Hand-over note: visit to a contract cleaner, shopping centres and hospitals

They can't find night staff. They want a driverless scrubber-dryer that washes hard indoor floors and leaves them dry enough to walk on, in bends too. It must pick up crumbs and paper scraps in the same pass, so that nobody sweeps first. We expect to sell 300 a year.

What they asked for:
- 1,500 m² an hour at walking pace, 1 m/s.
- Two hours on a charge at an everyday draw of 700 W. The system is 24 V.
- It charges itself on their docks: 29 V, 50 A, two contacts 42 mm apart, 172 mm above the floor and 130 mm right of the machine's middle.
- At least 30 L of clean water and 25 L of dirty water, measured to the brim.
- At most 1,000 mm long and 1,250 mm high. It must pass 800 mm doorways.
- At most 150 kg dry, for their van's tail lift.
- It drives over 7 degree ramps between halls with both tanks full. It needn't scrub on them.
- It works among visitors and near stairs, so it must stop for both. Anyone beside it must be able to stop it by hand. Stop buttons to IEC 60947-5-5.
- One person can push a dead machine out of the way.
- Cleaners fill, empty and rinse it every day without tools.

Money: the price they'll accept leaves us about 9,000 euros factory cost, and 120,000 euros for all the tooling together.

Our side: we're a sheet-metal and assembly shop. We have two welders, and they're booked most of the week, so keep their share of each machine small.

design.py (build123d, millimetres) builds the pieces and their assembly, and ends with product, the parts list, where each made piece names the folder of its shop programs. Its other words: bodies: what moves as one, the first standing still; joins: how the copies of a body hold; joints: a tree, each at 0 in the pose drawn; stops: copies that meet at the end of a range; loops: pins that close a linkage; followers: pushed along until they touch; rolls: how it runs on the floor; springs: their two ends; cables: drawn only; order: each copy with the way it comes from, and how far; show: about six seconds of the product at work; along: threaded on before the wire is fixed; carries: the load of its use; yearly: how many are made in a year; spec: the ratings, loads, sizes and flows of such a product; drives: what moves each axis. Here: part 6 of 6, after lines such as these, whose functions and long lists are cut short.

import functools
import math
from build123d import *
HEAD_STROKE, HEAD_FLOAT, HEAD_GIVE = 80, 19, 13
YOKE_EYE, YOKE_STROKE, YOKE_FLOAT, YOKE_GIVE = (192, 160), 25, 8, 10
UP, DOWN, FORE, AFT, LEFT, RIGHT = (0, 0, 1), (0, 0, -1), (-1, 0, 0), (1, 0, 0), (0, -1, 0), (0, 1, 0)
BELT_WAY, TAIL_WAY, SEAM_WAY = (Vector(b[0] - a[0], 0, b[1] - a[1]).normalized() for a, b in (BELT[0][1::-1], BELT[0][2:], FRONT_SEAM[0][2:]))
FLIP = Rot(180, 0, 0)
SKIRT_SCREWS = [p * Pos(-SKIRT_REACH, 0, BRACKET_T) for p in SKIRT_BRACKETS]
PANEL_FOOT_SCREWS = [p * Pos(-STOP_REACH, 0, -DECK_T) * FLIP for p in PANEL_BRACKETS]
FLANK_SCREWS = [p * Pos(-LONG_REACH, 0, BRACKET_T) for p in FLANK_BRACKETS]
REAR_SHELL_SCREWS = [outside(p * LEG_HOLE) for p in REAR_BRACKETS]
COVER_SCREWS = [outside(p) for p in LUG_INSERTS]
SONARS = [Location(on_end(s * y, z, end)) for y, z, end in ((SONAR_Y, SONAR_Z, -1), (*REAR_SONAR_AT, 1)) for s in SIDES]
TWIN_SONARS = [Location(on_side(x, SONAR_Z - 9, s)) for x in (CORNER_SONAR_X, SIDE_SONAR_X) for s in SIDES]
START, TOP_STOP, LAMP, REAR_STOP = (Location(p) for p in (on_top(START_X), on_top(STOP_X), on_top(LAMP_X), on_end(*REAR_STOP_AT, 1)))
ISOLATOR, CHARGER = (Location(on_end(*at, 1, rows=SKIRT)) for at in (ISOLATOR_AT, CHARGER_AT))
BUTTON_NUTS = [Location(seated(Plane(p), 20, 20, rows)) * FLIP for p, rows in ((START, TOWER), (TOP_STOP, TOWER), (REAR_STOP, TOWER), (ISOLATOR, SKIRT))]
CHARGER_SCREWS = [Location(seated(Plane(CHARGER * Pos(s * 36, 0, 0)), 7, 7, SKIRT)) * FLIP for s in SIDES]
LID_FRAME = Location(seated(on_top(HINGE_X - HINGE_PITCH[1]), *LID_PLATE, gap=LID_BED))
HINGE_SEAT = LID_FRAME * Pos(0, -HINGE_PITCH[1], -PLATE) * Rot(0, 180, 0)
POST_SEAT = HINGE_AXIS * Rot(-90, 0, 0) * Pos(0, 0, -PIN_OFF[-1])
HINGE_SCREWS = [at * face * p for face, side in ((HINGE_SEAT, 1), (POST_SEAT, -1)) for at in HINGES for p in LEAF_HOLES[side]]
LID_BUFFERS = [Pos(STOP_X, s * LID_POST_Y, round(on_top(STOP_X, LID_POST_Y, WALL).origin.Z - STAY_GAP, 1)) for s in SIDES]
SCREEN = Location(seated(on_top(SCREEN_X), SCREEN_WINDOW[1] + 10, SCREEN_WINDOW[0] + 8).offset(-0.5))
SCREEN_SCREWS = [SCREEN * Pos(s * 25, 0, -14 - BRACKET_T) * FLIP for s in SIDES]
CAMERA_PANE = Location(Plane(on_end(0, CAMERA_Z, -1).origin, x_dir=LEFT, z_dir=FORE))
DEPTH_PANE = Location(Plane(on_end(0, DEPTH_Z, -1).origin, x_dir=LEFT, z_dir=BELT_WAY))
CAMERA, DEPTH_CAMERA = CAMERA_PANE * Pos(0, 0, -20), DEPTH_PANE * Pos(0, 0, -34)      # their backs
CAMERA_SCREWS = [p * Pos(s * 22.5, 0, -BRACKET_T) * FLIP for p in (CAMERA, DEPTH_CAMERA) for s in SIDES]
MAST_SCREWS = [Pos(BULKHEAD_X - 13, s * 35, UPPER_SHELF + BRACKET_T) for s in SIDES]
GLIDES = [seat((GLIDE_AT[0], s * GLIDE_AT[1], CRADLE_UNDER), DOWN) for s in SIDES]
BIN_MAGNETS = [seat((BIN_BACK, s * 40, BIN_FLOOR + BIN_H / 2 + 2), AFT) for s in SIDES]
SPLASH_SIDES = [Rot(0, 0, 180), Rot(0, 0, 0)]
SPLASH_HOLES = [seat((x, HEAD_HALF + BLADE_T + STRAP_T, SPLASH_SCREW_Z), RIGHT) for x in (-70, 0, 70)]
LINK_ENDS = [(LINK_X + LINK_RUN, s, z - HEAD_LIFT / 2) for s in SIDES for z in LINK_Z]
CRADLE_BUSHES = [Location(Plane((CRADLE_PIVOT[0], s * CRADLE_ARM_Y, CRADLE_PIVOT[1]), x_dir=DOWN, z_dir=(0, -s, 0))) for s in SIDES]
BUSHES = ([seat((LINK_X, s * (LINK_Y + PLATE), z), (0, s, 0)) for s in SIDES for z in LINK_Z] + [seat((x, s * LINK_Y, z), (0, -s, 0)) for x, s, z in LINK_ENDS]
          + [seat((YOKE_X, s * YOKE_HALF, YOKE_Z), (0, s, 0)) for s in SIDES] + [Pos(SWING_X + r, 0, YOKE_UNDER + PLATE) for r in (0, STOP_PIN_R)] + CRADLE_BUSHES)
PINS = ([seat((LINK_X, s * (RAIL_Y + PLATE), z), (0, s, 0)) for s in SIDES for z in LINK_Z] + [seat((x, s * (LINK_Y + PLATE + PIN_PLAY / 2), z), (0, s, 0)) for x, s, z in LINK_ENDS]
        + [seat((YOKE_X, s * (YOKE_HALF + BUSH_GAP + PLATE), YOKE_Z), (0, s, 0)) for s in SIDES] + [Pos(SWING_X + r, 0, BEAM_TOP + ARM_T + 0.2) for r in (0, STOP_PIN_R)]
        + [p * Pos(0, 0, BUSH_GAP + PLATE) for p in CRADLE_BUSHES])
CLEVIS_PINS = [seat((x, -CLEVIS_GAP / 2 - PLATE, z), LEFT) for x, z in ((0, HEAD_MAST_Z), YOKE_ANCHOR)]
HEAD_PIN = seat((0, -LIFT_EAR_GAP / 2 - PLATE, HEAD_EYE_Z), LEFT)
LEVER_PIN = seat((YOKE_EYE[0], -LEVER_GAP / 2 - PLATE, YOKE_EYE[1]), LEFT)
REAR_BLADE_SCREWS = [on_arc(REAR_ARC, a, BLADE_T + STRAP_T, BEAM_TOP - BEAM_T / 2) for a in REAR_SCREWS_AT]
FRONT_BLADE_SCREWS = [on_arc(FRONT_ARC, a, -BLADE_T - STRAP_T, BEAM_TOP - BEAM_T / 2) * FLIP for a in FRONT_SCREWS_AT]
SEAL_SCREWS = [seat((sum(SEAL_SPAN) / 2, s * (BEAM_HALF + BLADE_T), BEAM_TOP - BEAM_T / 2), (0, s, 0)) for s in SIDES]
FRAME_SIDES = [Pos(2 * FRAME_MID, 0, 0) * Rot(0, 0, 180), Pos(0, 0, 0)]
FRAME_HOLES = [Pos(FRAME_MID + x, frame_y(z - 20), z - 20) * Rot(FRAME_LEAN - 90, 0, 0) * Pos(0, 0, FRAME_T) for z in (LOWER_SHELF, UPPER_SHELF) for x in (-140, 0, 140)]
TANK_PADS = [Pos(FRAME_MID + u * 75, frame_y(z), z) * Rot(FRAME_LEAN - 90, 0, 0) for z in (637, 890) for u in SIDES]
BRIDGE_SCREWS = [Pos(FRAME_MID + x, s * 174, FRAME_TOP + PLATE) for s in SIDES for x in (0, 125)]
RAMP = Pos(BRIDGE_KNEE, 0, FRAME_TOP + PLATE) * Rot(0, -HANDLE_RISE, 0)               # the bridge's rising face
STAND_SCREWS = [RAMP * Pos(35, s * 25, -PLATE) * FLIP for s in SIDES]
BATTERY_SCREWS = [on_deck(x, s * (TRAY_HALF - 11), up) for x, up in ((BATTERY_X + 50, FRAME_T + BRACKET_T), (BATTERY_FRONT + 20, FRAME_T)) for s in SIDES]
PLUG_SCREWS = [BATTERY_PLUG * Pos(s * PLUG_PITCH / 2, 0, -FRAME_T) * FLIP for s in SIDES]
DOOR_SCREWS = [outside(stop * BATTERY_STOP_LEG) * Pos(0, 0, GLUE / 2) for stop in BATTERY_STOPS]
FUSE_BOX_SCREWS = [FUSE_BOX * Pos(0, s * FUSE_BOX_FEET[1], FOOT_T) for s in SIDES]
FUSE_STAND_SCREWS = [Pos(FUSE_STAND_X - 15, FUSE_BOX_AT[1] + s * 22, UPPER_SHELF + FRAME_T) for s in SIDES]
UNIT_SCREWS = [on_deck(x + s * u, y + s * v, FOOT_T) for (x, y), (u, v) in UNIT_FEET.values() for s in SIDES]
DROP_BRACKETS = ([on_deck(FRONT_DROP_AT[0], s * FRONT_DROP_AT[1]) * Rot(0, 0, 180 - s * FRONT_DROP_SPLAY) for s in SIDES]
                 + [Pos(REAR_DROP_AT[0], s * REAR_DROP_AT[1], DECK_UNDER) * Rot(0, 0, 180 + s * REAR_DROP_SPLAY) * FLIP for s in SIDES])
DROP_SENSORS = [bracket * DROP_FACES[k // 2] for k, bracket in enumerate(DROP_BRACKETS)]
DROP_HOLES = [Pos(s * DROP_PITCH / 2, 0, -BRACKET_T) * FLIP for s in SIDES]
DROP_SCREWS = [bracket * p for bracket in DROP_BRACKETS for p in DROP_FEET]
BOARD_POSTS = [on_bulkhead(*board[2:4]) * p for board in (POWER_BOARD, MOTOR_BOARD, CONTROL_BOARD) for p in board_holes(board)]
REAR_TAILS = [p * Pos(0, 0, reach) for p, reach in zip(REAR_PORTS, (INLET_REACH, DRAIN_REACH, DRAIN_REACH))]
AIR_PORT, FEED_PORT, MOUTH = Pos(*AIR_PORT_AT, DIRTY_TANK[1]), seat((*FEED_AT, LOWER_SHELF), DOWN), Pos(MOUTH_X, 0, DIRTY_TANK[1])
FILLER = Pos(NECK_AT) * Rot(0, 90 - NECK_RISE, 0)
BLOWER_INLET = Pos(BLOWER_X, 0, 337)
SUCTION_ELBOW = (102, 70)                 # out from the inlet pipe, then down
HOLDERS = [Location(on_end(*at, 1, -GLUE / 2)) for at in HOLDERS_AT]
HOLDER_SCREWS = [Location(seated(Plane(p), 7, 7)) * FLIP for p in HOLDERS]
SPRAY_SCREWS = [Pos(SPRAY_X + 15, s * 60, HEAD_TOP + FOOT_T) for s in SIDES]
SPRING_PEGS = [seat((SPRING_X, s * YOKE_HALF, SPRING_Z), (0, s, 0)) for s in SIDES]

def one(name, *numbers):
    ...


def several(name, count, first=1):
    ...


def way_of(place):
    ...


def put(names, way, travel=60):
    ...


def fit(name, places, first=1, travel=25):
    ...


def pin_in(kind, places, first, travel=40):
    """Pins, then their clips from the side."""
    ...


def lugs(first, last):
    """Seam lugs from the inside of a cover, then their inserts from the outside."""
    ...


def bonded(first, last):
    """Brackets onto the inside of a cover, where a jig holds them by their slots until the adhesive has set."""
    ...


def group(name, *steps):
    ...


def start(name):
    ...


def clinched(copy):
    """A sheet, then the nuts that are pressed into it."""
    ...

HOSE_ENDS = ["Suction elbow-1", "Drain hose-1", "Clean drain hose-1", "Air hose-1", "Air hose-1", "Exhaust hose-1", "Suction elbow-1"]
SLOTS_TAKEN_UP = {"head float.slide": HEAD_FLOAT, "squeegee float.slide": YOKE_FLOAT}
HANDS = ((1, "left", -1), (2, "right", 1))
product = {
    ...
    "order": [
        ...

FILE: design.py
        *[group(f"drop sensor {n}", start(bracket), *fit("Drop sensor", [p], n, 8), *fit("Drop sensor screw", [p * hole for hole in DROP_HOLES], 2 * n - 1, 12))
          for n, (bracket, p) in enumerate(zip(several("Drop bracket", 2) + several("Rear drop bracket", 2), DROP_SENSORS), 1)],
        *[put([f"@drop sensor {n}"], way_of(p)) for n, p in enumerate(DROP_BRACKETS, 1)],
        *fit("Drop bracket screw", DROP_SCREWS),
        *[group(f"link {n}", start(f"Head link-{n}"), *fit("Bush", [BUSHES[n - 1]], n), *fit("Bush", [BUSHES[n + 3]], n + 4)) for n in (1, 2, 3, 4)],
        group("head", start("Head deck-1"),
              put(one("Spring guide"), UP),
              put(several("Link ear", 2) + several("Lift ear", 2) + several("Cradle ear", 2), UP),
              put(one("Spray bar"), UP),
              *fit("Spray bar screw", SPRAY_SCREWS),
              group("cradle", start("Tray cradle-1"), put(several("Cradle arm", 2), UP), *fit("Bush", CRADLE_BUSHES, 13), put(one("Tray lip"), FORE),
                    *fit("Tray magnet", BIN_MAGNETS), *fit("Tray glide", GLIDES)),
              {"put": ["@cradle"], "path": [[0, 0, 12], [-10, 0, 0], [0, 0, 60]]},  # its flange slips under the spray bar's tail
              *pin_in("Pivot", PINS[12:], 13),
              put(one("Head spring"), UP, 110),
              put(one("Seat washer"), UP),
              *[put([f"@link {n}"], (0, s, 0), 20) for n, (_, s, _) in enumerate(LINK_ENDS, 1)],
              *pin_in("Pivot", PINS[4:8], 5),
              put(["Head actuator-1", "Head actuator rod-1"], UP),
              *pin_in("Head", [HEAD_PIN], 1, 55),
              *[put([f"Scrub motor-{n}", f"Scrub shaft-{n}"], UP) for n in (1, 2)],
              put(several("Scrub motor screw", 8), DOWN),
              *[group(f"hub {n}", start(f"Disc hub-{n}"), put(several("Drive pin", 3, 3 * n - 2) + several("Disc magnet", 3, 3 * n - 2), UP, 30)) for n in (1, 2)],
              *[put([f"@hub {n}"], DOWN) for n in (1, 2)],
              *[put(several(name, 2), DOWN) for name in ("Shaft end washer", "Shaft end screw")],
              *[put(one(name, n), (0, s, 0)) for n, _, s in HANDS for name in ("Splash blade", "Splash strap")],
              *fit("Splash screw", [side * p for side in SPLASH_SIDES for p in SPLASH_HOLES])),
        put(["@head"], DOWN, 330),
        *pin_in("Pivot", PINS[:4], 1),
        *pin_in("Clevis", CLEVIS_PINS[:1], 1),
        group("arm", start("Trailing arm-1"), put(one("Spring fin"), UP), put(one("Spring peg", 3), RIGHT, 30)),
        group("yoke", start("Lift yoke-1"), put(several("Lift lever", 2), UP), *fit("Bush", BUSHES[8:12], 9, 15), *fit("Spring peg", SPRING_PEGS),
              put(["@arm"], AFT, 130), *pin_in("Pivot", PINS[10:12], 11), put(several("Centring spring", 2), UP, 40),
              put(["Squeegee actuator-1", "Squeegee actuator rod-1"], AFT), *pin_in("Lever", [LEVER_PIN], 1, 60)),
        put(["@yoke"], DOWN, 190),
        *pin_in("Pivot", PINS[8:10], 9),
        *pin_in("Clevis", CLEVIS_PINS[1:2], 2),
        *[group(f"{hand} sweeper", *clinched(f"Sweeper bracket-{n}"), put([f"Sweeper motor-{n}", f"Sweeper shaft-{n}"], UP, 150), put(several("Sweeper motor screw", 4, 4 * n - 3), DOWN),
                group(f"{hand} brush hub", start(f"Sweeper hub-{n}"), put(several("Sweeper pin", 2, 2 * n - 1) + several("Sweeper magnet", 2, 2 * n - 1), UP, 30)),
                put([f"@{hand} brush hub"], DOWN), put(one("Set screw", n), AFT, 20)) for n, hand, _ in HANDS],
        *[{"put": [f"@{hand} sweeper"], "path": [[0, 0, -5], [0, 10 * s, 0], [0, 0, -195]]} for _, hand, s in HANDS],
        put(several("Sweeper bracket screw", 4), UP),
        put(one("Debris tray"), LEFT, 420),
        put([f"{name}-1" for name in ("Pump", "Valve", "Wheel driver", "Contactor", "Main fuse", "Motor fuse", "Logic fuse", "Charge guard", "Lidar")] + several("Rubber mount", 3), UP, 150),
        *fit("Unit screw", UNIT_SCREWS),
        put(one("Water filter"), DOWN, 40),
        put(several("Filter screw", 2), UP, 20),
        group("exhaust", start("Exhaust hose-1"), put(one("Hose clip", 6), FORE, 25), put(one("Blower"), FORE, 40)),
        put(["@exhaust"], UP, 200),
        put(several("Blower screw", 3), UP, 20),
        group("battery tray", *clinched("Battery tray-1"), put(["Battery pad-1", "Battery plug-1"], AFT), *fit("Plug screw", PLUG_SCREWS)),
        put(["@battery tray"], UP, 220),
        put(one("Battery strap"), UP),
        *fit("Battery screw", BATTERY_SCREWS),
        *[group(f"frame {n}", *clinched(f"Side frame-{n}"), *fit("Tank pad", [side * p * FLIP for p in TANK_PADS], 4 * n - 3)) for n, side in enumerate(FRAME_SIDES, 1)],
        *[put([f"@frame {n}"], UP, 30) for n in (1, 2)],
        put(several("Frame foot screw", 8), UP),
        group("lower shelf", *clinched("Lower shelf-1")),
        put(["@lower shelf"], FORE, 460),
        *fit("Shelf screw", [FRAME_SIDES[0] * p for p in FRAME_HOLES[:3]], 1),
        *fit("Shelf screw", FRAME_HOLES[:3], 7),
        put(several("Shelf grommet", 2) + one("Hose grommet") + one("Tank stop") + several("Shoulder screw", 2), UP, 20),
        put(several("Shoulder nut", 2), DOWN, 20),
        put(one("Tank stop screw"), UP, 20),
        group("bulkhead", *clinched("Bulkhead-1"), put(several("Standoff", len(BOARD_POSTS)), AFT, 20), put(["Power board-1", "Motor board-1", "Control board-1", "Computer-1"], FORE),
              put(several("Board screw", len(BOARD_POSTS)) + several("Computer screw", 2), FORE)),
        {"put": ["@bulkhead"], "path": [[0, 0, 10], [-150, 0, 0]]},
        put(several("Bulkhead screw", 2), UP, 20),
        group("upper shelf", *clinched("Upper shelf-1")),
        put(["@upper shelf"], AFT, 620),
        *fit("Shelf screw", [FRAME_SIDES[0] * p for p in FRAME_HOLES[3:]], 4),
        *fit("Shelf screw", FRAME_HOLES[3:], 10),
        put(one("Bulkhead screw", 3, 4) + one("Shoulder screw", 3, 4) + several("Upper grommet", 2) + one("Hose grommet", 2) + one("Shelf dam") + one("Tank stop", 3), UP, 20),
        put(one("Tank stop screw", 3), UP, 20),
        group("cameras", start("Camera mast-1"), *fit("Camera", [CAMERA]), *fit("Depth camera", [DEPTH_CAMERA]), *fit("Camera screw", CAMERA_SCREWS)),
        put(["@cameras"], UP),
        *fit("Mast screw", MAST_SCREWS),
        group("recovery tank", start("Recovery tank-1"), put(["Inlet pipe-1", "Drain spigot-1"], AFT, 220), put(one("Hose spigot"), UP), put(several("Tank insert", 4), UP),
              put(one("Full switch seal"), FORE), put(one("Level switch", 2), FORE, 70),
              group("float", start("Float cage-1"), put(one("Demister"), DOWN, 100)),
              {"put": ["@float"], "path": [[0, 0, -20], list(MOUTH.position - AIR_PORT.position), [0, 0, 140]]},
              put(one("Strainer"), UP, 140),
              group("tank lid", start("Tank lid-1"), put(one("Lid gasket"), DOWN)), put(["@tank lid"], UP), put(several("Lid thumb screw", 4), UP)),
        put(["@recovery tank"], AFT, 460),
        put(one("Tank stop", 4), AFT),
        {"put": one("Tank stop screw", 4), "path": [[0, 0, 45], [100, 0, 0]]},
        group("clean tank", start("Clean tank-1"), put(one("Drain spigot", 2), AFT), put(one("Switch seal"), FORE), put(one("Level switch"), FORE, 70)),
        put(["@clean tank"], AFT, 480),
        *[put(one(name), DOWN, 30) for name in ("Feed seal", "Feed spigot")],
        put(one("Tank stop", 2), AFT),
        *[step for copy in several("End bracket", 4) for step in (group(copy.lower(), *clinched(copy)), put([f"@{copy.lower()}"], AFT))],
        {"put": one("Tank stop screw", 2) + several("Bracket screw", 4, 5), "path": [[0, 0, 45], [100, 0, 0]]},
        group("fuse box", *clinched("Fuse stand-1"), put(one("Fuse box"), UP), *fit("Fuse box screw", FUSE_BOX_SCREWS)),
        put(["@fuse box"], UP, 260),
        *fit("Fuse stand screw", FUSE_STAND_SCREWS),
        group("air hose", start("Air hose-1"), put(one("Hose clip", 4, 5), DOWN, 25)),
        put(["@air hose"], UP, 620),
        group("bridge", start("Handle bridge-1"), *fit("Handle", [RAMP]), put(several("Hinge post", 2) + several("Lid post", 2), UP), *fit("Buffer", LID_BUFFERS, 7),
              group("screen", *clinched("Screen stand-1"), *fit("Screen", [SCREEN]), *fit("Screen screw", SCREEN_SCREWS, travel=12)),
              put(["@screen"], UP), *fit("Stand screw", STAND_SCREWS)),
        put(["@bridge"], UP),
        *fit("Bridge screw", BRIDGE_SCREWS),
        group("bumper", start("Bumper-1"), put(["Light strip-1", "Safety edge-1"], FORE, 210), *bonded(0, 4)),
        put(["@bumper"], FORE, 250),
        group("rear skirt", start("Rear skirt-1"), *bonded(4, 8), *fit("Isolator", [ISOLATOR], travel=50),
              *fit("Button nut", BUTTON_NUTS[3:], 4, 50), *fit("Charging contacts", [CHARGER]), *fit("Contact screw", CHARGER_SCREWS)),
        put(["@rear skirt"], AFT, 360),
        *fit("Skirt screw", SKIRT_SCREWS[:4]),
        {"put": several("Skirt screw", 4, 5), "path": [[0, 0, 45], [100, 0, 0]]},
        group("front shell", start("Front shell-1"), *lugs(0, 8), *bonded(12, 16), *fit("Sonar bezel", SONARS[:2]), *fit("Sonar", SONARS[:2], travel=35),
              *fit("Twin bezel", TWIN_SONARS[:2]), *fit("Twin sonar", [p * FLIP for p in TWIN_SONARS[:2]])),
        put(["@front shell"], FORE, 360),
        *fit("Bracket screw", FLANK_SCREWS[:2]),
        group("hood", start("Hood-1"), *bonded(16, 20), put(one("Lid seal"), DOWN, 15), *fit("Camera window", [CAMERA_PANE]), *fit("Depth window", [DEPTH_PANE]), *fit("Status lamp", [LAMP])),
        put(["@hood"], FORE, 440),
        *fit("Bracket screw", FLANK_SCREWS[2:], 3),
        group("rear shell", start("Rear shell-1"), *lugs(8, 10), *lugs(12, 16),
              *fit("Sonar bezel", SONARS[2:], 3), *fit("Sonar", SONARS[2:], 3, 35), *fit("Stop button", [REAR_STOP], 2, 40), *fit("Button nut", BUTTON_NUTS[2:3], 3, 40),
              *fit("Contact block", [REAR_STOP * FLIP], 2), *fit("Hose holder", HOLDERS), *fit("Holder screw", HOLDER_SCREWS)),
        put(["@rear shell"], AFT, 340),
        *fit("Rear shell screw", REAR_SHELL_SCREWS),
        *[put(one(name), way_of(FILLER), 160) for name in ("Neck collar", "Filler cap")],
        *[step for n, name in enumerate(HOSE_ENDS[:3], 1) for step in (group(f"hose {n}", start(name), put(one("Hose clip", n), FORE, 25)), put([f"@hose {n}"], AFT))],
        put(one("Hose clip", 7), DOWN, 25),
        put(one("Hose coupler"), DOWN, 40),
        put(one("Battery"), AFT, 260),
        *[step for copy in several("Battery stop", 2) for step in (group(copy.lower(), *clinched(copy)), put([f"@{copy.lower()}"], AFT))],
        {"put": several("Battery stop screw", 2), "path": [[0, 0, 40], [60, 0, 0]]},
        put(one("Battery door"), AFT, 20),
        *fit("Door screw", DOOR_SCREWS),
        group("lid", start("Top lid-1"), *fit("Start button", [START], travel=40), *fit("Stop button", [TOP_STOP], travel=40), *fit("Button nut", BUTTON_NUTS[:2], travel=40),
              *fit("Contact block", [TOP_STOP * FLIP]), *fit("Lid frame", [HINGE_SEAT]),
              *[put([f"Hinge base-{n}", f"Hinge leaf-{n}"], way_of(HINGE_SEAT)) for n in (1, 2)], *fit("Hinge screw", HINGE_SCREWS[:4])),
        put(["@lid"], way_of(LID_FRAME)),

        # these four screws are driven from the front, with the lid standing open
        *[{"put": several("Hinge screw", 2, 2 * n + 3), "path": [[12 * v for v in way_of(POST_SEAT)], [0, 50 * s, 0], [320, 0, 0]]} for n, _, s in HANDS],
        group("rear cover", start("Rear cover-1"), *lugs(10, 12)),
        put(["@rear cover"], SEAM_WAY, 200),
        *[group(copy.lower(), *clinched(copy)) for copy in several("Panel bracket", 4)],
        *[step for n, hand, s in HANDS for step in (
            group(f"{hand} panel", start(f"Upper panel {hand}-1"), put(one(f"Side strip {hand}"), (0, -s, 0)), *fit("Twin bezel", [TWIN_SONARS[n + 1]], n + 2),
                  *fit("Twin sonar", [TWIN_SONARS[n + 1] * FLIP], n + 2)),
            put([f"@{hand} panel"], (0, s, 0)),
            group(f"lower {hand} panel", start(f"Lower panel {hand}-1"), *bonded(6 + 2 * n, 8 + 2 * n)),
            put([f"@lower {hand} panel"], (0, s, 0)))],
        *fit("Panel foot screw", PANEL_FOOT_SCREWS),
        *fit("Cover screw", COVER_SCREWS),
        *[put([f"Disc brush-{n}", f"Brush ring-{n}"], DOWN) for n in (1, 2)],
        *[put([f"Side brush-{n}", f"Side brush ring-{n}"], DOWN) for n in (1, 2)],
        *[step for n, hand, s in HANDS for step in (
            group(f"{hand} door", start(f"Side skirt {hand}-1"), put(one(f"Side edge {hand}"), (0, s, 0)), put(several("Door strike", 2, 2 * n - 1), (0, -s, 0))),
            put([f"@{hand} door"], (0, s, 0)))],
        group("squeegee", start("Squeegee beam-1"), put(one("Suction stub"), UP), put(one("Rear blade"), AFT), put(one("Rear strap"), AFT), put(one("Front blade"), FORE),
              put(one("Front strap"), FORE), *fit("Blade screw", REAR_BLADE_SCREWS + FRONT_BLADE_SCREWS),
              *[put(several(name, 2), UP) for name in ("Roller sleeve", "End roller", "Roller washer", "Roller screw")],
              *fit("End seal", SEAL_SCREWS), *fit("End seal screw", SEAL_SCREWS), put(several("Trailer arm", 2), UP), put(several("Trailer arm screw", 4), UP),
              *[group(f"trailer {n}", {"put": [f"Trailer {part}-{n}" for part in ("stem", "fork", "wheel")]}, put(one("Height nut", n), UP)) for n in (1, 2)],
              *[put([f"@trailer {n}"], DOWN) for n in (1, 2)], put(several("Trailer nut", 2), UP, 30)),
        put(["@squeegee"], AFT, 150),
        put(several("Star knob", 2), UP, 30),
    ],
    "show": [
        {"light": True, "seconds": 0.3},
        {"move": {"roll": 700, "left side brush": 1440, "right side brush": 1440, "left disc": 2160, "right disc": 2160, "squeegee swing": 8}, "seconds": 2, "steady": True},
        {"move": {"roll": 1200, "left side brush": 2520, "right side brush": 2520, "left disc": 3780, "right disc": 3780, "squeegee swing": -8}, "seconds": 1.5, "steady": True},
        {"move": {"head lift": HEAD_FLOAT, "squeegee lift": YOKE_FLOAT, "squeegee swing": 0, **SLOTS_TAKEN_UP}, "seconds": 2},
        {"move": {"head lift": 45, "squeegee lift": YOKE_STROKE, **SLOTS_TAKEN_UP}, "seconds": 2.5},
    ],
    # At the everyday 25 kg on the discs it draws 230 W for them, 280 for the blower, 60 for side brushes and water, 70 for logic and 60 to drive: 700 W,
    # or 2.7 h from the pack's 1,920 Wh. At the full 45 kg it is 900 W and 2.1 h.
    "spec": {"grams": 139000, "size": [850, 700, 1100], "volts": 24, "watts": 700, "run_hours": 2, "flows": [
        # the stretches through the tanks; the rest of each path runs in hoses and bought units
        {"of": "water", "bar": 0.03, "in": list((FILLER * Pos(0, 0, -20)).position), "out": list((FEED_PORT * Pos(0, 0, 18)).position), "bore": 6},
        {"of": "air", "bar": 0.12, "in": list((REAR_TAILS[0] * Pos(SUCTION_ELBOW[1] - 5, 0, SUCTION_ELBOW[0])).position), "out": list(BLOWER_INLET.position), "bore": 22}]},
}
